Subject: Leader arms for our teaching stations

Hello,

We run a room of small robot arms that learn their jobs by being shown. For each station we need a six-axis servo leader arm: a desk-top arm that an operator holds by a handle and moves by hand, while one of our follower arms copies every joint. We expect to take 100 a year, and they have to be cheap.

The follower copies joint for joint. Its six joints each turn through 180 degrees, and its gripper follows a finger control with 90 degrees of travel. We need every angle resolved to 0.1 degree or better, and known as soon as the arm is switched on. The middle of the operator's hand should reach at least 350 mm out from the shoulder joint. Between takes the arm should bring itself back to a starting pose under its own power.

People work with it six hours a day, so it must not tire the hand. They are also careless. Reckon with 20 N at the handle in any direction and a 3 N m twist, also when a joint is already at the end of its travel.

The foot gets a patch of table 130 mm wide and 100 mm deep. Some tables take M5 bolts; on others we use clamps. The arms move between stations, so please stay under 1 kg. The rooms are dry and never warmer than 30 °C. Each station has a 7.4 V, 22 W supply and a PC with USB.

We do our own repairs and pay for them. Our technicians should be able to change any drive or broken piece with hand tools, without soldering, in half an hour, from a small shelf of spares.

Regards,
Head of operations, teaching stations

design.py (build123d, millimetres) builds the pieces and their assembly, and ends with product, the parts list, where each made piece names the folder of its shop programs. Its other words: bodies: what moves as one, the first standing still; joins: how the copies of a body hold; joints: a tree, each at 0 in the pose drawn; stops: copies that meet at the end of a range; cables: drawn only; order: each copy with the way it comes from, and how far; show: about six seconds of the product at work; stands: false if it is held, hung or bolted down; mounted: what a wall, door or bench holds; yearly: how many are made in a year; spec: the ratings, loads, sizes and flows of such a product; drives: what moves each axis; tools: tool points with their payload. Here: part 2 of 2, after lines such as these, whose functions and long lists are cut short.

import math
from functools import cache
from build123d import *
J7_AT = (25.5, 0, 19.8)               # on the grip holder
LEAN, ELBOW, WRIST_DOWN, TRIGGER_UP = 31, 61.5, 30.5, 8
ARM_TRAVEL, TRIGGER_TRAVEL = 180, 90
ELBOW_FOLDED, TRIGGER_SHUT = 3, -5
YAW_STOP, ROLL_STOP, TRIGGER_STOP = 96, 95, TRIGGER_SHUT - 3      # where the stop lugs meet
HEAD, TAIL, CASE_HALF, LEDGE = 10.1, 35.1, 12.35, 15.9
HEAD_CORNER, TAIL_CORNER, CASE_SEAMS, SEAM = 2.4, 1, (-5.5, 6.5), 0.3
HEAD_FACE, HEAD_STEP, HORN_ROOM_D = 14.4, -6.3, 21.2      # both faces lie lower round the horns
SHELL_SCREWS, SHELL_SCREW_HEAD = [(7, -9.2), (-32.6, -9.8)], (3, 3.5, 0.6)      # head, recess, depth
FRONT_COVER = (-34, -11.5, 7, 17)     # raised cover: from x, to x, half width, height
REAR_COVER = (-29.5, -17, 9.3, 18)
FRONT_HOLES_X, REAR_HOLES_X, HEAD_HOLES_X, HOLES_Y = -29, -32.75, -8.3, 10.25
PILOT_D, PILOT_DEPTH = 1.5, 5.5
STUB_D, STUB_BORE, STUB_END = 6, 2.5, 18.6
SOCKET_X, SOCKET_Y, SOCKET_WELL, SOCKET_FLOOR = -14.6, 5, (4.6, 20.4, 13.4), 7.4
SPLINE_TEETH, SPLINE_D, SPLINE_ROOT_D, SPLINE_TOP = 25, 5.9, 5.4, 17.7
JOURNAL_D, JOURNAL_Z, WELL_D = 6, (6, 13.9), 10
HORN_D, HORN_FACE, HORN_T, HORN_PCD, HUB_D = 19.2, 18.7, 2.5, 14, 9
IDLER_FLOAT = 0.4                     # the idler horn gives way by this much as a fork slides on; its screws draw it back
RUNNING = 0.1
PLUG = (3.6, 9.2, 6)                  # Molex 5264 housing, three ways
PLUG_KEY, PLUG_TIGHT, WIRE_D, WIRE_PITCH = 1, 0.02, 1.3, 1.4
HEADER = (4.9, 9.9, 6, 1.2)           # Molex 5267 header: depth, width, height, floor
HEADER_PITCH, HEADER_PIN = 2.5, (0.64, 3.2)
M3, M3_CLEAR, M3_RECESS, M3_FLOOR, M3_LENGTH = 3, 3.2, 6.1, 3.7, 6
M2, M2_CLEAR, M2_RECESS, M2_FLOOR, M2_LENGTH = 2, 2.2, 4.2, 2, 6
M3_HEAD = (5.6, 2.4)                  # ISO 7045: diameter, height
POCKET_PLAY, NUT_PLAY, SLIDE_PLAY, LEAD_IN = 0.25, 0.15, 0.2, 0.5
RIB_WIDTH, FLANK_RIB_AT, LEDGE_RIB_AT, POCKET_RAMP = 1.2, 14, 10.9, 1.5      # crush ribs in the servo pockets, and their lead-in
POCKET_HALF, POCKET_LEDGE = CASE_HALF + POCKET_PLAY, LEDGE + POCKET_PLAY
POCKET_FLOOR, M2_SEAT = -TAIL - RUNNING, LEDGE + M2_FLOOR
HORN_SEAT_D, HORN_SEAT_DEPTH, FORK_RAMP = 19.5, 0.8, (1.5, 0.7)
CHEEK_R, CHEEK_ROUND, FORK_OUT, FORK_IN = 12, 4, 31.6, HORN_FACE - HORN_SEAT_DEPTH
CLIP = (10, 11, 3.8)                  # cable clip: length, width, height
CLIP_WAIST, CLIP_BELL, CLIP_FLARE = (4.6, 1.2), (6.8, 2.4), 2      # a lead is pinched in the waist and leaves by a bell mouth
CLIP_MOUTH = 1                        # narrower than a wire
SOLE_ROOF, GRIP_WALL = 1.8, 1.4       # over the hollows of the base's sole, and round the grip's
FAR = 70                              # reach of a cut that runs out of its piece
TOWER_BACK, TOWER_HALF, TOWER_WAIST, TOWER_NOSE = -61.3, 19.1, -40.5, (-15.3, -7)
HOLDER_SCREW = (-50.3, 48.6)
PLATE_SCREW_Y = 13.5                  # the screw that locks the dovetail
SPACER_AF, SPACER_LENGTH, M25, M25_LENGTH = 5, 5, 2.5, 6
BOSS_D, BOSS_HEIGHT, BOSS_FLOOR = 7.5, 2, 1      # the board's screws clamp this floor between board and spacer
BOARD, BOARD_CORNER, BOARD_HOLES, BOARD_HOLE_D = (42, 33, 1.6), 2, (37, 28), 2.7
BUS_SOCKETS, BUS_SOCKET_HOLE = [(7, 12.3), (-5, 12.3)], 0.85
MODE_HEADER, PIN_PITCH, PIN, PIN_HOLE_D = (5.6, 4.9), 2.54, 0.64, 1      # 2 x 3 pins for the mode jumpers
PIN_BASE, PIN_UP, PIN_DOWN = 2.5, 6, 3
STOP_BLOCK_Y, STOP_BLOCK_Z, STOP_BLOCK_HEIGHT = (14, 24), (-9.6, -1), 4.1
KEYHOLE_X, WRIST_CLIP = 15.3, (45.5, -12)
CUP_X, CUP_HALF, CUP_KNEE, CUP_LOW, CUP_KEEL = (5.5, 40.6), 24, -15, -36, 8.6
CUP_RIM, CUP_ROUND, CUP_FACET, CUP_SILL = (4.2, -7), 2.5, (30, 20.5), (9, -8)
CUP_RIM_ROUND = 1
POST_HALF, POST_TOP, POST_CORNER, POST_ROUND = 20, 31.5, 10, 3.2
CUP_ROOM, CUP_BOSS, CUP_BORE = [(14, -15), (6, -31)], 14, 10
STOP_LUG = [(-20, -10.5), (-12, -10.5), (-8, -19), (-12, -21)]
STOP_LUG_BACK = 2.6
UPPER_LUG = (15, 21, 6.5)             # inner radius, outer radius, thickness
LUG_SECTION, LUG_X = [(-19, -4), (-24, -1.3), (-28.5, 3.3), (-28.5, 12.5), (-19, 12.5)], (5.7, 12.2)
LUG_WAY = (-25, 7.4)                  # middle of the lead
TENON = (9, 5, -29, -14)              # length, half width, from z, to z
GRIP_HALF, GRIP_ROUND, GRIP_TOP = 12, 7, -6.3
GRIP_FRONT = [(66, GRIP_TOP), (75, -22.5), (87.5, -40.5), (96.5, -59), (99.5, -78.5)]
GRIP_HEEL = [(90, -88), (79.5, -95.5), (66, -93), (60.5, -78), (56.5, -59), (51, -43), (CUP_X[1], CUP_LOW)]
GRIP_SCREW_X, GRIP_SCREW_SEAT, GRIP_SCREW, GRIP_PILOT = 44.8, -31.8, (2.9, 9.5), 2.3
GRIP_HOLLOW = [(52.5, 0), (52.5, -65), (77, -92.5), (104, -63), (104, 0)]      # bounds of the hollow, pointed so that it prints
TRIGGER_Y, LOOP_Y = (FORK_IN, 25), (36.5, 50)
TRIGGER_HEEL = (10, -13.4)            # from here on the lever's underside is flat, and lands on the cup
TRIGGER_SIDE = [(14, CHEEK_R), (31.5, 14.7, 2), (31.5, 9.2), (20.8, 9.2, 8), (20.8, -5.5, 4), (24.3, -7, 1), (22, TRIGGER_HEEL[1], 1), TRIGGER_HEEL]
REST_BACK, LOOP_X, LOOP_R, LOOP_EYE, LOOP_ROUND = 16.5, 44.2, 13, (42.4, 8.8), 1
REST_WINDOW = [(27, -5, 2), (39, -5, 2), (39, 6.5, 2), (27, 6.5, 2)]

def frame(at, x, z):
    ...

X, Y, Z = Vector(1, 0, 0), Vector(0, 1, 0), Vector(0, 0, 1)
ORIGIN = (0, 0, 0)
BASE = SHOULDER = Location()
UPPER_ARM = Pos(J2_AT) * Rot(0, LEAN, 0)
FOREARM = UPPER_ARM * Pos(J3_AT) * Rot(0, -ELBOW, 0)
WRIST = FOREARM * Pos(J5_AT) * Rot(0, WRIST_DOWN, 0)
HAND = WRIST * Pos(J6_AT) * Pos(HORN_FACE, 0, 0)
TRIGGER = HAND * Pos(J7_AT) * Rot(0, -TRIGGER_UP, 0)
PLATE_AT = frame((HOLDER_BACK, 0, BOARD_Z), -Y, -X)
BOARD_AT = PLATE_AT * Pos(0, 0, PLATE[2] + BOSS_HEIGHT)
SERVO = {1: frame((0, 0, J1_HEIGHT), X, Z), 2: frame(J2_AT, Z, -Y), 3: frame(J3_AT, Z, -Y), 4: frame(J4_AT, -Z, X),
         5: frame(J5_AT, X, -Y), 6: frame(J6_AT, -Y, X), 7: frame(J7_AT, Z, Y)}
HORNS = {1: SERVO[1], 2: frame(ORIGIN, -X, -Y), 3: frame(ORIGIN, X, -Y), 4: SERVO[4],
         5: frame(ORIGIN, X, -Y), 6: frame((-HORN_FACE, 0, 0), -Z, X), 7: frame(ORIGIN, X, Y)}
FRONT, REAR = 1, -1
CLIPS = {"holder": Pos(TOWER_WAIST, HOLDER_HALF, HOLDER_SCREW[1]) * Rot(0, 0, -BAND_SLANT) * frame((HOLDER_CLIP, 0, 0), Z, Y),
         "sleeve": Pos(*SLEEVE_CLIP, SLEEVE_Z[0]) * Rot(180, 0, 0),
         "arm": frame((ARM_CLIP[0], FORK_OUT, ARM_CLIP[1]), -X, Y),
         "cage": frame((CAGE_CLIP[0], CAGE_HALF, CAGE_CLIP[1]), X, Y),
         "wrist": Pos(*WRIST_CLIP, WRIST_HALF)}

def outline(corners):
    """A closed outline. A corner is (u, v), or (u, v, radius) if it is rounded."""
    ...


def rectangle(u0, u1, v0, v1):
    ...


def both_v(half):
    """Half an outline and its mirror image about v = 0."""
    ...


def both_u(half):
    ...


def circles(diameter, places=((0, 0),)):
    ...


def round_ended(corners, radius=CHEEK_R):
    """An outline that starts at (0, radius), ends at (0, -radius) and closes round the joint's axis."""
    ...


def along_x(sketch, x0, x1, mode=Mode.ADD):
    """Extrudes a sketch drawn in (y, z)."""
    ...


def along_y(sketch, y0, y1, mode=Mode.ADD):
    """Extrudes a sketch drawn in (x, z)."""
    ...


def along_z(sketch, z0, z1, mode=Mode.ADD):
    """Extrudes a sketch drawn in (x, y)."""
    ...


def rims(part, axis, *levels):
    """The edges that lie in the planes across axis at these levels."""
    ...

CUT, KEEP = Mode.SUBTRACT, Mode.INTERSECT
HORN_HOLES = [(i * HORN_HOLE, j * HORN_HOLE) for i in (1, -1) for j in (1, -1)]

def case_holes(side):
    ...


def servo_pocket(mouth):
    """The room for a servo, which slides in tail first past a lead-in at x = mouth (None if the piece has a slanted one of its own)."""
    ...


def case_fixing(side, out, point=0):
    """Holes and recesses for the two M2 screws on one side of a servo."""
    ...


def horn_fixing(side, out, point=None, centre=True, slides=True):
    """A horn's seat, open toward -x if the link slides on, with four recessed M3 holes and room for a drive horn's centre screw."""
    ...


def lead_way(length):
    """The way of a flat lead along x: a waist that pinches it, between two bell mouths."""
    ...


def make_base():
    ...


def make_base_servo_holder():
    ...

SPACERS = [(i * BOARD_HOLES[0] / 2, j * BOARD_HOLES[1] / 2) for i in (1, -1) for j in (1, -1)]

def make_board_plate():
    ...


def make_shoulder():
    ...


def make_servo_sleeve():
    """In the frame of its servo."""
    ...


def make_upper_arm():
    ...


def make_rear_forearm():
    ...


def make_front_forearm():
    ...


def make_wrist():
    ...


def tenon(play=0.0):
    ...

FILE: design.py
def make_grip_holder():
    back, front = CUP_X
    servo_side, servo_floor = J7_AT[0] - POCKET_HALF, J7_AT[2] + POCKET_FLOOR
    section = both_u([(CUP_HALF, CUP_RIM[0]), (CUP_HALF, CUP_KNEE, CHEEK_ROUND), (CUP_KEEL, CUP_LOW, GRIP_ROUND)])
    side_view = [(back, CUP_LOW), (front, CUP_LOW), (front, CUP_RIM[1], 1.5), (servo_side, CUP_RIM[0]), (back, CUP_RIM[0])]
    facet = [(back, -CUP_HALF - 1), (CUP_FACET[0], -CUP_HALF - 1), (CUP_FACET[0], -CUP_HALF), (front, -CUP_FACET[1], 2)]
    heel = Vector(J7_AT) + Vector(TRIGGER_HEEL[0], 0, TRIGGER_HEEL[1]).rotate(Axis.Y, -TRIGGER_STOP)
    trigger_pad = [(heel.X, heel.Z), (front, heel.Z + (front - heel.X) * math.tan(math.radians(TRIGGER_STOP))), (front, CUP_RIM[1] - 2),
                   (J7_AT[0], CUP_RIM[1] - 2), (J7_AT[0], CUP_RIM[1] / 4)]
    rim_fall = (CUP_RIM[1] - CUP_RIM[0]) / (front - servo_side)

    def under_rim(drop, play):
        corners = both_v([(J7_AT[0] - CASE_HALF - min(play, POCKET_PLAY), -LEDGE - play), (J7_AT[0] + CASE_HALF + play, -LEDGE - play)])
        return Face(Wire.make_polygon([(x, y, CUP_RIM[0] + (x - servo_side) * rim_fall - drop) for x, y in corners]))
    with BuildPart() as post:
        along_x(outline(both_u([(POST_HALF, CUP_KNEE), (POST_HALF, POST_TOP, POST_CORNER)])), back, servo_side)
        fillet([e for e in rims(post, X, back, servo_side) if e.center().Z > CUP_KNEE + 1], POST_ROUND)
    with BuildPart() as plan:
        # the cup from above, with its sloping rim rounded off
        along_z(outline(both_v([(back, -CUP_HALF), (CUP_FACET[0], -CUP_HALF), (front, -CUP_FACET[1])])), CUP_LOW, POST_TOP)
        split(bisect_by=Plane((front, 0, CUP_RIM[1]), z_dir=(-rim_fall, 0, 1)), keep=Keep.BOTTOM)
        fillet([e for e in plan.faces().sort_by(Axis.Z)[-1].edges() if abs(e.center().Y) > POCKET_LEDGE], CUP_RIM_ROUND)
    with BuildPart() as cup:
        along_x(outline(section), back, front)
        fillet([e for e in rims(cup, X, back) if e.center().Z < CUP_RIM[0] - 1], CUP_ROUND)
        along_y(outline(side_view), -FAR, FAR, KEEP)
        add(plan.part, mode=KEEP)
        # the far wall rises to a pad on which the trigger lands when it is shut
        along_y(outline(trigger_pad), TRIGGER_Y[0], CUP_HALF)
        along_z(outline(both_v(facet)), -FAR, FAR, KEEP)
        add(post.part)
        # boss on the roll horn, two stop lugs and the cable lug
        along_x(circles(2 * CHEEK_R), -HORN_SEAT_DEPTH, back)
        fillet(rims(cup, X, -HORN_SEAT_DEPTH), 1.5)
        along_x(outline(STOP_LUG), STOP_LUG_BACK, back + CUP_ROUND)
        # the lower lug's inner face lands flat on the block, square to its way
        along_x(Rot(0, 0, -ROLL_STOP) * rectangle(CHEEK_R + 1, FAR, *STOP_BLOCK_Z), STOP_LUG_BACK, back, CUT)
        face = STOP_BLOCK_Z[1]
        along_x(Rot(0, 0, ROLL_STOP) * rectangle(*UPPER_LUG[:2], face, face + UPPER_LUG[2]), STOP_LUG_BACK, back + CUP_ROUND)
        along_x(outline(LUG_SECTION), *LUG_X)
        add(Pos(sum(LUG_X) / 2, *LUG_WAY) * lead_way(LUG_X[1] - LUG_X[0]), mode=CUT)
        lip = LUG_SECTION[2][0] - LUG_WAY[0]
        slit = both_v([(0, CLIP_MOUTH / 2), (lip + LEAD_IN, CLIP_MOUTH / 2), (lip, CLIP_BELL[1] / 2)])
        along_x(Pos(*LUG_WAY) * outline(slit), *LUG_X, CUT)
        add(HORNS[6] * horn_fixing(FRONT, HORN_FACE + J7_AT[0], centre=False, slides=False), mode=CUT)
        # pocket for the trigger servo; the low sill lets a driver reach the horn screws
        add(SERVO[7] * servo_pocket(None), mode=CUT)
        loft([under_rim(POCKET_RAMP, 0), under_rim(0, POCKET_PLAY + LEAD_IN)], mode=CUT)
        add(SERVO[7] * case_fixing(FRONT, FAR), mode=CUT)
        add(SERVO[7] * case_fixing(REAR, FAR), mode=CUT)
        along_x(rectangle(-CUP_SILL[0], CUP_SILL[0], CUP_SILL[1], 0), J7_AT[0], front, CUT)
        # hollow keel with a tube through it
        along_x(outline(both_u(CUP_ROOM)), servo_side + 2, J7_AT[0] + CASE_HALF - 2, CUT)
        along_z(circles(CUP_BOSS, [(J7_AT[0], 0)]), CUP_ROOM[1][1] - 1, servo_floor)
        along_z(circles(CUP_BORE, [(J7_AT[0], 0)]), CUP_LOW, servo_floor, CUT)
        add(tenon())
        along_z(circles(GRIP_PILOT, [(GRIP_SCREW_X, 0)]), TENON[2], TENON[2] + GRIP_SCREW[1], CUT)
    return cup.part


def make_grip():
    root = CUP_X[1]
    with BuildSketch() as side_view:
        with BuildLine():
            Polyline(GRIP_HEEL[-1], (root, GRIP_TOP), GRIP_FRONT[0])
            Spline(*GRIP_FRONT)
            Spline(GRIP_FRONT[-1], *GRIP_HEEL, tangents=[(-1, -1.1), (-1, 0.1)])
        make_face()
    with BuildSketch() as inside:
        add(side_view.sketch)
        offset(amount=-GRIP_WALL)
    with BuildPart() as core:
        # one plain hollow, with no ribs or bridges in it
        half = GRIP_HALF - GRIP_WALL
        along_y(inside.sketch, -half, half)
        fillet([e for e in rims(core, Y, -half, half) if e.center().X > root + 2 * GRIP_WALL], GRIP_ROUND - GRIP_WALL)
        along_y(outline(GRIP_HOLLOW), -FAR, FAR, KEEP)
    with BuildPart() as grip:
        along_y(side_view.sketch, -GRIP_HALF, GRIP_HALF)
        fillet([e for e in rims(grip, Y, -GRIP_HALF, GRIP_HALF) if e.center().X > root + 1], GRIP_ROUND)
        add(core.part, mode=CUT)
        add(tenon(SLIDE_PLAY), mode=CUT)
        along_z(circles(M3_CLEAR, [(GRIP_SCREW_X, 0)]), GRIP_SCREW_SEAT, TENON[2], CUT)
        along_z(circles(M3_RECESS, [(GRIP_SCREW_X, 0)]), -FAR, GRIP_SCREW_SEAT, CUT)
    return grip.part


def make_trigger():
    eye_x, eye_r = LOOP_EYE
    with BuildPart() as loop:
        with BuildSketch(Plane.XZ.offset(-LOOP_Y[1])):
            add(Pos(LOOP_X, 0) * round_ended(both_v([(REST_BACK + 1 - LOOP_X, LOOP_R)]), LOOP_R))
            add(Pos(eye_x, 0) * round_ended(both_v([(-eye_x, eye_r)]), eye_r), mode=CUT)
        extrude(amount=LOOP_Y[1] - LOOP_Y[0])
        fillet(rims(loop, Y, LOOP_Y[0]), LOOP_ROUND)
    with BuildPart() as trigger:
        # a lever on the horn; beyond it only the hollow finger rest runs on, out to the loop
        along_y(round_ended(TRIGGER_SIDE), TRIGGER_Y[0], LOOP_Y[1])
        chamfer(rims(trigger, Y, TRIGGER_Y[0]), LEAD_IN)
        along_z(outline([(-FAR, TRIGGER_Y[1]), (REST_BACK, TRIGGER_Y[1], 2), (REST_BACK, FAR), (-FAR, FAR)]), -FAR, FAR, CUT)
        along_x(outline(REST_WINDOW), REST_BACK - 2, LOOP_X, CUT)
        add(loop.part)
        add(HORNS[7] * horn_fixing(FRONT, TRIGGER_Y[1], slides=False), mode=CUT)
    return trigger.part


# ================================================================ board
def make_bus_adapter_board():
    with BuildPart() as board:
        with BuildSketch():
            RectangleRounded(BOARD[0], BOARD[1], BOARD_CORNER)
            with Locations(*SPACERS):
                Circle(BOARD_HOLE_D / 2, mode=CUT)
            for x, y in BUS_SOCKETS:
                with Locations((x, y)), GridLocations(HEADER_PITCH, 0, 3, 1):
                    Circle(BUS_SOCKET_HOLE / 2, mode=CUT)
            with Locations(MODE_HEADER), GridLocations(PIN_PITCH, PIN_PITCH, 2, 3):
                Circle(PIN_HOLE_D / 2, mode=CUT)
        extrude(amount=BOARD[2])
    return board.part


# ================================================================ bought pieces
def spline(play=0.0):
    steps = 2 * SPLINE_TEETH
    radii = [((SPLINE_ROOT_D if k % 2 else SPLINE_D) + play) / 2 for k in range(steps)]
    return outline([(r * math.cos(2 * math.pi * k / steps), r * math.sin(2 * math.pi * k / steps)) for k, r in enumerate(radii)])


def plug_section(play=0.0):
    """Two cut corners key the plug."""
    u, v = PLUG[0] / 2 + play, PLUG[1] / 2 + play
    return outline(both_v([(u, PLUG_KEY - v), (u - PLUG_KEY, -v), (-u, -v)]))


def cross_recess(head_d, place=(0, 0)):
    with BuildSketch() as sketch:
        with Locations(place):
            for turn in (0, 90):
                Rectangle(0.5 * head_d, 0.13 * head_d, rotation=turn)
    return sketch.sketch


def make_servo_case():
    def plan(inset):
        head, tail, half = HEAD - inset, inset - TAIL, CASE_HALF - inset
        return outline(both_v([(head, HEAD_CORNER - half), (head - HEAD_CORNER, -half), (tail + TAIL_CORNER, -half), (tail, TAIL_CORNER - half)]))
    well_x, well_y, well_floor = SOCKET_WELL
    with BuildPart() as case:
        # front, middle and rear shell, with their seams and raised covers
        along_z(plan(SEAM), -LEDGE, LEDGE)
        for z0, z1 in zip((-LEDGE, *(z + SEAM for z in CASE_SEAMS)), (*CASE_SEAMS, LEDGE)):
            along_z(plan(0), z0, z1)
        for side, (start, end, half, height) in ((FRONT, FRONT_COVER), (REAR, REAR_COVER)):
            along_z(outline(both_v([(end, -half, 1), (start, -half, 1)])), 0, side * height)
            holes = case_holes(side) + [(HEAD_HOLES_X, y) for y in (HOLES_Y, -HOLES_Y)]
            along_z(circles(PILOT_D, holes), side * LEDGE, side * (LEDGE - PILOT_DEPTH), CUT)
            along_z(rectangle(HEAD_STEP, HEAD, -CASE_HALF, CASE_HALF), side * HEAD_FACE, side * LEDGE, CUT)
            along_z(circles(HORN_ROOM_D), side * HEAD_FACE, side * LEDGE, CUT)
        # the four screws that close the shells
        head_d, recess_d, depth = SHELL_SCREW_HEAD
        for place, top in zip(both_v(SHELL_SCREWS), (HEAD_FACE, LEDGE, LEDGE, HEAD_FACE)):
            along_z(circles(recess_d, [place]), top - depth, top, CUT)
            along_z(circles(head_d, [place]), top - depth, top - RUNNING)
            along_z(cross_recess(head_d, place), top - depth, top, CUT)
        along_z(circles(STUB_D), -STUB_END, -HEAD_FACE)
        along_z(circles(STUB_BORE), -STUB_END, PILOT_DEPTH - STUB_END, CUT)
        along_z(rectangle(HEAD - 1, HEAD, -1, 1), -LEDGE, 4 - LEDGE, CUT)
        along_z(circles(WELL_D), JOURNAL_Z[1], LEDGE, CUT)
        along_z(circles(JOURNAL_D + RUNNING / 2), *JOURNAL_Z, CUT)
        # two bus sockets side by side in one well
        along_z(rectangle(SOCKET_X - well_x / 2, SOCKET_X + well_x / 2, -well_y / 2, well_y / 2), -LEDGE, -well_floor, CUT)
        for y in (SOCKET_Y, -SOCKET_Y):
            along_z(Pos(SOCKET_X, y) * plug_section(-PLUG_TIGHT), -well_floor, -SOCKET_FLOOR, CUT)
    return case.part


def make_servo_output():
    with BuildPart() as shaft:
        along_z(circles(JOURNAL_D), *JOURNAL_Z)
        along_z(spline(), JOURNAL_Z[1], SPLINE_TOP)
        along_z(circles(M3), SPLINE_TOP - M3_LENGTH - 1, SPLINE_TOP, CUT)
    return shaft.part


def make_drive_horn():
    hub_end = JOURNAL_Z[1] + 0.3
    with BuildPart() as horn:
        along_z(circles(HORN_D), HORN_FACE - HORN_T, HORN_FACE)
        chamfer(horn.edges().filter_by(GeomType.CIRCLE), 0.3)
        along_z(circles(HUB_D), hub_end, HORN_FACE)
        along_z(spline(RUNNING / 5), hub_end, SPLINE_TOP, CUT)
        along_z(circles(M3_CLEAR), SPLINE_TOP, HORN_FACE, CUT)
        along_z(circles(M3, HORN_HOLES), HORN_FACE - HORN_T, HORN_FACE, CUT)
    return horn.part


def make_idler_horn():
    with BuildPart() as horn:
        along_z(circles(HORN_D), -HORN_FACE, HORN_T - HORN_FACE)
        chamfer(horn.edges().filter_by(GeomType.CIRCLE), 0.3)
        along_z(circles(HUB_D), -HORN_FACE, -HEAD_FACE - IDLER_FLOAT)
        along_z(circles(STUB_D + RUNNING), -HORN_FACE, 0, CUT)
        chamfer([e for e in horn.edges().filter_by(GeomType.CIRCLE) if e.radius < STUB_D / 2 + RUNNING], 0.3)
        along_z(circles(M3, HORN_HOLES), -HORN_FACE, 0, CUT)
    return horn.part


def make_lead_plug():
    """It bottoms on z = 0, and its wires leave along +z."""
    with BuildPart() as plug:
        along_z(plug_section(), 0, PLUG[2])
        chamfer(rims(plug, Z, 0), 0.3)
    return plug.part


def make_bus_socket():
    depth, width, height, floor = HEADER
    with BuildPart() as socket:
        along_z(rectangle(-depth / 2, depth / 2, -width / 2, width / 2), 0, height)
        along_z(plug_section(-PLUG_TIGHT), floor, height, CUT)
        along_z(circles(HEADER_PIN[0], [(0, k * HEADER_PITCH) for k in (-1, 0, 1)]), -HEADER_PIN[1], 0)
    return socket.part


def make_mode_header():
    with BuildPart() as header:
        with BuildSketch():
            Rectangle(2 * PIN_PITCH, 3 * PIN_PITCH)
        extrude(amount=PIN_BASE)
        with BuildSketch(Plane.XY.offset(-PIN_DOWN)):
            with GridLocations(PIN_PITCH, PIN_PITCH, 2, 3):
                Rectangle(PIN, PIN)
        extrude(amount=PIN_DOWN + PIN_BASE + PIN_UP)
    return header.part


def make_mode_jumper():
    with BuildPart() as jumper:
        with BuildSketch():
            Rectangle(PIN_PITCH - RUNNING, 2 * PIN_PITCH - RUNNING)
            with GridLocations(0, PIN_PITCH, 1, 2):
                Rectangle(PIN - PLUG_TIGHT, PIN - PLUG_TIGHT, mode=CUT)
        extrude(amount=PIN_UP)
    return jumper.part


def make_hex_spacer():
    with BuildPart() as spacer:
        with BuildSketch():
            RegularPolygon(SPACER_AF / 2, 6, major_radius=False)
            Circle(M25 / 2, mode=CUT)
        extrude(amount=SPACER_LENGTH)
    return spacer.part


def pan_screw(d, length, head_d, head_h, tip_d, tip_length):
    with BuildPart() as screw:
        with BuildSketch(Plane.XZ):
            add(outline([(0, -length), (tip_d / 2, -length), (d / 2, tip_length - length), (d / 2, 0), (head_d / 2, 0),
                         (head_d / 2, head_h, 0.55 * head_h), (0, head_h)]))
        revolve(axis=Axis.Z)
        along_z(cross_recess(head_d), 0.45 * head_h, head_h, CUT)
    return screw.part


def make_horn_screw():
    return pan_screw(M3, M3_LENGTH, *M3_HEAD, 2.3, 0.36)


def make_case_screw():
    return pan_screw(M2, M2_LENGTH, 3.8, 1.66, 0.4, 1.6)


def make_board_screw():
    return pan_screw(M25, M25_LENGTH, 5, 2.1, 1.9, 0.3)


def make_grip_screw():
    return pan_screw(*GRIP_SCREW, 5.5, 2.41, 0.6, 2.3)


# ================================================================ where the bought pieces sit
LINKS = ["base", "shoulder", "upper arm", "rear forearm", "front forearm", "wrist", "hand", "trigger"]
PLACES = [BASE, SHOULDER, UPPER_ARM, FOREARM, FOREARM, WRIST, HAND, TRIGGER]
AXES = range(1, 8)
RATIO = {1: 191, 2: 345, 3: 191, 4: 147, 5: 147, 6: 147, 7: 147}
FORKED = (1, 2, 3, 4, 5)
CASE_AT = {k: PLACES[k - 1] * SERVO[k] for k in AXES}
HORN_AT = {k: PLACES[k] * HORNS[k] for k in AXES}
FACING = {FRONT: Location(), REAR: Rot(180, 0, 0)}
PORTS = {1: (-1, 1), 2: (1, -1), 3: (-1, 1), 4: (-1, 1), 5: (1, -1), 6: (1, -1), 7: (-1,)}      # socket of the lead in, and of the lead out
BUS_SOCKET_AT = [BOARD_AT * Pos(x, y, BOARD[2]) * Rot(0, 0, 90) for x, y in BUS_SOCKETS]

# Each list holds (what it belongs to, place)
HORN_SCREWS = [((k, "centre"), HORN_AT[k] * Pos(0, 0, HORN_FACE)) for k in AXES]
HORN_SCREWS += [((k, side), HORN_AT[k] * FACING[side] * Pos(x, y, HORN_FACE + M3_FLOOR))
                for k in AXES for side in (FRONT, REAR) if side == FRONT or k in FORKED for x, y in HORN_HOLES]
CASE_SCREWS = [((k, side), CASE_AT[k] * FACING[side] * Pos(x, y, M2_SEAT))
               for k in AXES for side in (FRONT, REAR) if side == FRONT or k != 6 for x, y in case_holes(side)]
CASE_SCREWS += [((0, side), frame((HOLDER_SCREW[0], side * (TOWER_HALF + M2_FLOOR), HOLDER_SCREW[1]), X, Y * side))
                for side in (1, -1)]
CASE_SCREWS += [((0, "plate"), PLATE_AT * Pos(0, PLATE_SCREW_Y, M2_FLOOR))]
PLUGS = [((k, port), CASE_AT[k] * Pos(SOCKET_X, port * SOCKET_Y, -SOCKET_FLOOR) * FACING[REAR]) for k in AXES for port in PORTS[k]]
PLUGS += [((0, 1), BUS_SOCKET_AT[0] * Pos(0, 0, HEADER[3]))]

if __name__ == "__main__":
    sleeve, case, output = make_servo_sleeve(), make_servo_case(), make_servo_output()
    drive_horn, idler_horn, plug, socket = make_drive_horn(), make_idler_horn(), make_lead_plug(), make_bus_socket()
    horn_screw, case_screw, board_screw, spacer = make_horn_screw(), make_case_screw(), make_board_screw(), make_hex_spacer()
    jumper, header_at = make_mode_jumper(), BOARD_AT * Pos(*MODE_HEADER, BOARD[2])
    assembly = Compound(children=[
        BASE * make_base(),  # Base-1
        BASE * make_base_servo_holder(),  # Base servo holder-1
        PLATE_AT * make_board_plate(),  # Board plate-1
        BOARD_AT * make_bus_adapter_board(),  # Bus adapter board-1
        SHOULDER * make_shoulder(),  # Shoulder-1
        CASE_AT[2] * sleeve,  # Servo sleeve-1
        UPPER_ARM * make_upper_arm(),  # Upper arm-1
        FOREARM * make_rear_forearm(),  # Rear forearm-1
        FOREARM * make_front_forearm(),  # Front forearm-1
        CASE_AT[5] * sleeve,  # Servo sleeve-2
        WRIST * make_wrist(),  # Wrist-1
        HAND * make_grip_holder(),  # Grip holder-1
        HAND * make_grip(),  # Grip-1
        TRIGGER * make_trigger(),  # Trigger-1
        *[CASE_AT[k] * case for k in AXES if RATIO[k] == 191],  # Servo 191 case
        *[HORN_AT[k] * output for k in AXES if RATIO[k] == 191],  # Servo 191 output
        *[CASE_AT[k] * case for k in AXES if RATIO[k] == 345],  # Servo 345 case
        *[HORN_AT[k] * output for k in AXES if RATIO[k] == 345],  # Servo 345 output
        *[CASE_AT[k] * case for k in AXES if RATIO[k] == 147],  # Servo 147 case
        *[HORN_AT[k] * output for k in AXES if RATIO[k] == 147],  # Servo 147 output
        *[HORN_AT[k] * drive_horn for k in AXES],  # Drive horn
        *[HORN_AT[k] * idler_horn for k in FORKED],  # Idler horn
        *[place * horn_screw for _, place in HORN_SCREWS],  # Horn screw
        *[place * case_screw for _, place in CASE_SCREWS],  # Case screw
        *[place * plug for _, place in PLUGS],  # Lead plug
        *[place * socket for place in BUS_SOCKET_AT],  # Bus socket
        header_at * make_mode_header(),  # Mode header-1
        *[header_at * Pos(side * PIN_PITCH / 2, PIN_PITCH / 2, PIN_BASE) * jumper for side in (1, -1)],  # Mode jumper
        *[BOARD_AT * Pos(x, y, -BOSS_FLOOR - SPACER_LENGTH) * spacer for x, y in SPACERS],  # Hex spacer
        *[BOARD_AT * Pos(x, y, BOARD[2]) * board_screw for x, y in SPACERS],  # Board screw
        HAND * Pos(GRIP_SCREW_X, 0, GRIP_SCREW_SEAT) * FACING[REAR] * make_grip_screw(),  # Grip screw-1
    ])

# ================================================================ product
def spot(place, point=ORIGIN):
    return [round(v, 3) for v in (place * Pos(*point)).position]


def way(place, direction):
    return [round(v, 5) for v in ((place * Pos(*direction)).position - place.position).normalized()]


def copies(piece, table, k, tag=None):
    return [f"{piece}-{n}" for n, (owner, _) in enumerate(table, 1) if owner[0] == k and tag in (None, owner[1])]


def numbered(piece, count):
    return [f"{piece}-{n + 1}" for n in range(count)]


def servo(k, part):
    return f"Servo {RATIO[k]} {part}-{sum(RATIO[j] == RATIO[k] for j in range(1, k + 1))}"


def carried(k):
    """What stands still with servo k."""
    return [servo(k, "case"), *copies("Case screw", CASE_SCREWS, k), *copies("Lead plug", PLUGS, k)] if k in AXES else []


def turned(k):
    """What turns with its output."""
    return [servo(k, "output"), f"Drive horn-{k}", *[f"Idler horn-{k}"] * (k in FORKED), *copies("Horn screw", HORN_SCREWS, k)]


def put(names, place, direction, travel):
    return {"put": [names] if isinstance(names, str) else names, "from": way(place, direction), "travel": travel}


def horn_steps(k):
    return [put(f"Drive horn-{k}", CASE_AT[k], Z, 10), put(copies("Horn screw", HORN_SCREWS, k, "centre"), CASE_AT[k], Z, 10)]


def servo_steps(k, direction=X, horns=True):
    """A servo gets its plugs and its drive horn aside, slides into its pocket and is screwed."""
    steps = [{"put": [servo(k, "case"), servo(k, "output")]}]
    steps += [put(plug, CASE_AT[k], -Z, 12) for plug in copies("Lead plug", PLUGS, k)] + (horn_steps(k) if horns else [])
    return [{"group": f"servo {k}", "steps": steps}, put(f"@servo {k}", CASE_AT[k], direction, 50),
            *[put(screws, CASE_AT[k], Z * side, 45) for side in (FRONT, REAR) if (screws := copies("Case screw", CASE_SCREWS, k, side))]]


def link_steps(k, name):
    """The idler horn goes on last, and the fork that slides over both horns traps it; the grip holder and the trigger come straight onto theirs."""
    return [*[put(f"Idler horn-{k}", CASE_AT[k], -Z, 5)] * (k in FORKED), put(name, HORN_AT[k], X if k in FORKED else Z, 35),
            *[put(screws, HORN_AT[k], Z * side, 25) for side in (FRONT, REAR) if (screws := copies("Horn screw", HORN_SCREWS, k, side))]]


def station(link, point, heading, across, place=Location()):
    """A point of a lead on a link: where it is, where it heads and how its three wires lie."""
    return LINKS[link], PLACES[link] * place, Vector(point), Vector(heading), Vector(across)


def port(k, out):
    return station(k - 1, (SOCKET_X, PORTS[k][out] * SOCKET_Y, -SOCKET_FLOOR - PLUG[2]), -Z if out else Z, Y, SERVO[k])


def clip(link, place, across):
    return [station(link, (end * CLIP[0] / 2, 0, CLIP_BELL[1] / 2), X, across, place) for end in (-1, 1)]


def at_notch(k, out):
    """Over the servo's rear cover and through the notch in the sleeve's rim, below the sweep of the fork."""
    return station(k - 1, (REAR_COVER[1] + 0.8, PORTS[k][out] * SOCKET_Y, -REAR_COVER[3]), Vector(0.55, 0, 1) * (-1 if out else 1), Y, SERVO[k])


def up_sleeve(k):
    """Through the sleeve's clip and its notch into servo k."""
    return [*clip(k - 1, SERVO[k] * CLIPS["sleeve"], -Y), at_notch(k, IN), port(k, IN)]


def lead(*stations):
    """Ground, supply and data, side by side."""
    return [{"d": WIRE_D, "finish": f"{colour} plastic",
             "through": [[body, spot(place, point + across.normalized() * (n * WIRE_PITCH)), way(place, heading)]
                         for body, place, point, heading, across in stations]}
            for n, colour in ((-1, "black"), (0, "red"), (1, "white"))]


IN, OUT = 0, 1
LEADS = [
    # board to base servo, through the tunnel; black is on pin 1 (ground) of both plugs, so the loop takes half a twist
    lead(station(0, (0, 0, HEADER[3] + PLUG[2]), Z, -Y, BUS_SOCKET_AT[0]), station(0, (-89, -7, 61), (-1, 0, -0.7), (1, -1, -1.4)),
         station(0, (-93.8, -7, 52), -Z, (1, 0.6, 0)), station(0, (-76, -5, 26.5), (1, 0, -0.25), Y),
         station(0, (-60, -4, 24), X, Y), station(0, (-23, -4, 22), X, Y), port(1, IN)),
    # up the far side of the base, behind the shoulder's stop, and in a free loop to the shoulder servo
    lead(port(1, OUT), station(0, (-20, 12.5, 24), (-0.6, 1, 0), Z), station(0, (-29, 22, 31), (-0.4, 0.3, 1), (1, -0.6, 0.6)),
         *clip(0, CLIPS["holder"], Y), station(0, (-32, 35, 66), (0.1, 1, 0.5), X), station(1, (-12, 53, 80), (1, 0.2, 0.5), (0.4, 0, -1)),
         station(1, (9, 45, 82), (1, -0.8, -0.3), (-0.6, -1, 0)), station(1, (22, 28.5, 77), (1, -1, 0), Z), *up_sleeve(2)),
    # a free loop round the shoulder, then along the upper arm's far rail
    lead(port(2, OUT), at_notch(2, OUT), station(1, (35.5, 32, 99), Y, -X), station(1, (27, 47, 110), (-1, 0.2, 0.8), -Y),
         station(2, (-16, 38, -3.5), (-1, -0.6, 0), Z), *clip(2, CLIPS["arm"], Y), station(2, (-62, 34, 2.5), (-1, 0, 0.1), Z),
         station(2, (-90, 33, 5.5), (-1, 0, 0.3), Z), station(2, (-107, 24, 12), -Y, -X), port(3, IN)),
    # round the elbow, and behind the stirrup to the roll servo
    lead(port(3, OUT), station(2, (-117, 30, 12), Y, -X), station(2, (-116, 47, 22), (0.3, 0.2, 1), -X),
         station(3, (17, 45, 8), (1, -0.3, 0.3), Y), station(3, (31.7, 30, 14.8), -Y, X), station(3, (31.7, 5, 15.4), -Y, X), port(4, IN)),
    # through the groove in the deck, along the cage and in a free loop over the roll joint
    lead(port(4, OUT), station(3, (36.5, 13, 17.5), (0, 1, 0.2), X), station(3, (36.8, 30, 18.2), Y, X),
         station(3, (45, 38, 20), (1, 0, 0.3), -Y), station(3, (55, 26, 25), (0.4, -1, 0.2), (-1, -0.5, 0.5)),
         *clip(3, CLIPS["cage"], -Y), station(3, (81, 33, 28), (0.1, 1, 0.2), Z), station(4, (85, 56, 21), (0.2, 0, -1), X),
         station(4, (91, 35, 6), (0.3, -1, -0.2), Z), *up_sleeve(5)),
    # a free loop under the wrist joint, and through the keyhole
    lead(port(5, OUT), at_notch(5, OUT), station(4, (117, 31, -2), Y, X), station(5, (-12.5, 45, -6), (0.5, 1, -0.3), (0.3, -0.4, -1)),
         station(5, (0.5, 52, -8.7), X, (0, 1, -0.4)), station(5, (12, 42, -7.5), (0.4, -1, 0), (1, 0.4, -0.2)),
         station(5, (KEYHOLE_X, 31, -8.2), -Y, X), station(5, (15.5, 18.5, -8), (0.4, -1, 0), (1, 0.2, 0)), port(6, IN)),
    # over the wrist to its clip; between clip and lug a free loop lies on the wrist's top and pays out as the hand rolls
    lead(port(6, OUT), station(5, (18.5, 12, 11.5), (-0.1, -0.6, 1), (-1, 0.5, 0.1)), station(5, (26, 2, 18), (0.8, -1, 0.1), (-0.8, -0.6, 0)),
         *clip(5, CLIPS["wrist"], -Y), station(5, (56.5, -5.5, 17.5), (0, 1, 0.1), (0.4, -0.4, 1)), station(5, (51, 4, 18), (-0.1, 1, 0), Z),
         station(5, (56.5, 10, 18), X, Z), station(5, (62, 1, 18), (-0.2, -1, 0), Z), station(5, (60, -11, 16.5), (-0.1, -1, -0.2), (-0.7, -0.1, 0.5)),
         station(6, (-2, -19.5, 11.5), (0.3, -1, -0.9), (-1, -0.2, -0.1)),
         *[station(6, (x, *LUG_WAY), X, -Y) for x in LUG_X], port(7, IN)),
]

# Lasting torque (estimated as a third of stall), stall torque in N m, and degrees a second without load, all at 7.4 V
RATING = {345: (0.64, 1.9, 312), 191: (0.52, 1.57, 516), 147: (0.47, 1.41, 636)}
JOINTS = {1: "base yaw", 2: "shoulder pitch", 3: "elbow", 4: "forearm roll", 5: "wrist pitch", 6: "wrist roll", 7: "trigger"}
TURNS = {1: Z, 2: Y, 3: -Y, 4: X, 5: Y, 6: X, 7: -Y}
LOWEST = {1: -ARM_TRAVEL / 2, 2: -LEAN, 3: ELBOW_FOLDED - ELBOW, 4: -ARM_TRAVEL / 2, 5: -ARM_TRAVEL / 2 - WRIST_DOWN,
          6: -ARM_TRAVEL / 2, 7: TRIGGER_SHUT - TRIGGER_UP}
STOPS = [(1, [YAW_STOP], ["Shoulder-1", "Base-1"]), (4, [-ROLL_STOP, ROLL_STOP], ["Front forearm-1", "Rear forearm-1"]),
         (6, [-ROLL_STOP, ROLL_STOP], ["Grip holder-1", "Wrist-1"]), (7, [TRIGGER_STOP - TRIGGER_UP], ["Trigger-1", "Grip holder-1"])]
PRINTED = ["Base", "Base servo holder", "Board plate", "Shoulder", "Servo sleeve", "Upper arm", "Rear forearm", "Front forearm",
           "Wrist", "Grip holder", "Grip", "Trigger"]
OWN = [["Base-1", "Base servo holder-1", "Board plate-1", "Bus adapter board-1", *numbered("Bus socket", 2), *numbered("Hex spacer", 4),
        "Mode header-1", *numbered("Mode jumper", 2), *numbered("Board screw", 4), *copies("Case screw", CASE_SCREWS, 0), *copies("Lead plug", PLUGS, 0)],
       ["Shoulder-1", "Servo sleeve-1"], ["Upper arm-1"], ["Rear forearm-1"], ["Front forearm-1", "Servo sleeve-2"], ["Wrist-1"],
       ["Grip holder-1", "Grip-1", "Grip screw-1"], ["Trigger-1"]]


def thread(d, pitch, x, y, z0, z1):
    return {"male": False, "d": d, "pitch": pitch, "from": [x, y, z0], "to": [x, y, z1]}


def servo_pieces(ratio):
    name = f"STS3215 bus servo 7.4 V, gearing 1:{ratio}, 12-bit magnetic encoder"
    return {f"Servo {ratio} case": {"bought": name, "material": "PA6-GF30", "finish": "black plastic", "grams": 53},
            f"Servo {ratio} output": {"bought": name, "material": "brass C360", "finish": "brass", "grams": 2,
                                      "threads": [thread(M3, 0.5, 0, 0, SPLINE_TOP, SPLINE_TOP - M3_LENGTH - 1)]}}


def horn_piece(name, side):
    return {"bought": name, "material": "aluminium 6061-T6", "finish": "aluminium", "grams": 1.8,
            "threads": [thread(M3, 0.5, x, y, side * HORN_FACE, side * (HORN_FACE - HORN_T)) for x, y in HORN_HOLES]}


product = {
    "name": "Six-axis servo leader arm (teleoperation robot arm)",
    "yearly": 100,
    "pieces": {
        **{name: {"folder": name.lower().replace(" ", "_"), "material": "PLA", "finish": "white plastic"} for name in PRINTED},
        "Bus adapter board": {"folder": "bus_adapter_board", "material": "FR4", "finish": "green plastic"},
        **servo_pieces(191), **servo_pieces(345), **servo_pieces(147),
        "Drive horn": horn_piece("25T drive horn 19.2 mm, 4 x M3, supplied with the STS3215", FRONT),
        "Idler horn": horn_piece("idler horn 19.2 mm, 4 x M3, supplied with the STS3215", REAR),
        # these take all the thread that a horn has, 2.3 of 2.5, and go in with a plastic-safe thread lock that is not listed
        "Horn screw": {"bought": "ISO7045 M3x6"},
        "Case screw": {"bought": "TAPPING 2x6"},
        "Board screw": {"bought": "ISO7045 M2.5x6"},
        "Grip screw": {"bought": "TAPPING 2.9x9.5"},
        "Hex spacer": {"bought": "hex spacer M2.5 x 5, 5 across flats", "material": "brass C360", "finish": "brass", "grams": 0.7,
                       "threads": [thread(M25, 0.45, 0, 0, SPACER_LENGTH, 0)]},
        "Lead plug": {"bought": "Molex 5264 plug, 3 ways, 2.5 mm, 3 A", "material": "PA6", "finish": "white plastic", "grams": 0.3},
        "Bus socket": {"bought": "Molex 5267-03A header, 3 ways, 2.5 mm, 3 A", "material": "PA6", "finish": "white plastic", "grams": 0.4},
        "Mode header": {"bought": "pin header 2 x 3, 2.54 mm", "material": "PBT-GF30", "finish": "black plastic", "grams": 0.4},
        "Mode jumper": {"bought": "jumper shunt 2.54 mm", "material": "PBT-GF30", "finish": "black plastic", "grams": 0.1},
    },
    "bodies": {link: OWN[k] + (turned(k) if k else []) + carried(k + 1) for k, link in enumerate(LINKS)},
    "joins": [*[[socket, "Bus adapter board-1", "solder"] for socket in (*numbered("Bus socket", 2), "Mode header-1")],
              # plugs and jumpers are held by their spring contacts and friction ramps, not by a tight housing
              *[[jumper, "Mode header-1", "press"] for jumper in numbered("Mode jumper", 2)],
              [*copies("Lead plug", PLUGS, 0), "Bus socket-1", "press"],
              *[[plug, servo(k, "case"), "press"] for k in AXES for plug in copies("Lead plug", PLUGS, k)]],
    "joints": [{"name": JOINTS[k], "type": "hinge", "on": LINKS[k - 1], "moves": LINKS[k], "at": spot(CASE_AT[k]),
                "axis": way(PLACES[k - 1], TURNS[k]), "range": [LOWEST[k], LOWEST[k] + (TRIGGER_TRAVEL if k == 7 else ARM_TRAVEL)]}
               for k in AXES],
    "stops": [{"joint": JOINTS[k], "at": at, "between": pair} for k, angles, pair in STOPS for at in angles],
    # In use the hand moves the joints and carries the arm, and the drives only report and damp; it is folded to rest before it is let go
    "drives": [{"joint": JOINTS[k], "by": [servo(k, "case"), servo(k, "output")], "brake": False,
                **dict(zip(("rated", "peak", "speed"), RATING[RATIO[k]]))} for k in AXES],
    "tools": [{"on": "Grip-1", "at": spot(HAND, (76, 0, -55)), "payload_kg": 0}],      # a leader carries nothing; the hand holds it here
    # One drive at its peak takes 2.5 A, so the peaks are had one at a time; torque limits stored in the servos share out the 3 A.
    # Logic rail: 3.3 V, 30 mA from the board's regulator, fed through diodes from the USB-C socket or the servo rail.
    # Lead 1 runs from the board to servo 1, and leads 2 to 7 from each servo to the next: black ground, red supply, white data, 22 AWG.
    # Each servo holds its own motor bridge and encoder and answers on the data wire at 1 Mbit/s.
    # There is no brake, fan or stop button: the arm is used with torque off, and pulling the supply plug cuts all drives.
    "cables": [wire for wires in LEADS for wire in wires],
    "order": [
        {"put": ["Base-1"]}, *servo_steps(1), put("Base servo holder-1", BASE, Z, 40),
        *[put(copies("Case screw", CASE_SCREWS, 0, side), BASE, Y * side, 12) for side in (1, -1)],
        # the base lies on its back for the next step, so that the idler horn stays on its stub
        *link_steps(1, "Shoulder-1"), put("Servo sleeve-1", CASE_AT[2], X, 32), *servo_steps(2),
        *link_steps(2, "Upper arm-1"), *servo_steps(3),
        {"group": "forearm", "steps": [{"put": ["Rear forearm-1"]}, *servo_steps(4), *link_steps(4, "Front forearm-1")]},
        *link_steps(3, "@forearm"), put("Servo sleeve-2", CASE_AT[5], X, 32), *servo_steps(5),
        {"group": "wrist", "steps": [{"put": ["Wrist-1"]}, *servo_steps(6, -X, horns=False), *horn_steps(6)]},
        *link_steps(5, "@wrist"), *link_steps(6, "Grip holder-1"),
        put("Grip-1", HAND, X, 15), put("Grip screw-1", HAND, -Z, 20), *servo_steps(7), *link_steps(7, "Trigger-1"),
        {"group": "plate", "steps": [{"put": ["Board plate-1"]}, put(numbered("Hex spacer", 4), BOARD_AT, -Z, 8)]},
        put("@plate", BASE, Y, 55), put(copies("Case screw", CASE_SCREWS, 0, "plate"), BOARD_AT, Z, 12),
        {"group": "board", "steps": [{"put": ["Bus adapter board-1"]}, put([*numbered("Bus socket", 2), "Mode header-1"], BOARD_AT, Z, 8),
                                     *[put(jumper, BOARD_AT, Z, 8) for jumper in numbered("Mode jumper", 2)]]},
        put("@board", BOARD_AT, Z, 10), put(numbered("Board screw", 4), BOARD_AT, Z, 10), put(copies("Lead plug", PLUGS, 0), BOARD_AT, Z, 12),
    ],
    "show": [
        {"move": {"base yaw": -45, "shoulder pitch": 65, "elbow": 25, "wrist pitch": -15, "trigger": 55}, "seconds": 1.4},
        {"move": {"trigger": -8}, "seconds": 0.5},
        {"move": {"base yaw": 50, "shoulder pitch": 30, "elbow": 35, "forearm roll": 50, "wrist pitch": -45}, "seconds": 1.5},
        {"move": {"shoulder pitch": 60, "forearm roll": -40, "wrist pitch": 10, "wrist roll": 70}, "seconds": 1.2},
        {"move": {"trigger": 60}, "seconds": 0.5},
        {"move": {name: 0 for name in JOINTS.values()}, "seconds": 1.3},
    ],
    "stands": False,
    "mounted": ["Base-1"],      # bolted or clamped to the table by its feet; bolts, clamps, supply and USB cable are not listed
    "spec": {"grams": 800, "volts": 7.4, "watts": 22},      # mass: an estimate, summed from the links; power: what the supply gives
}
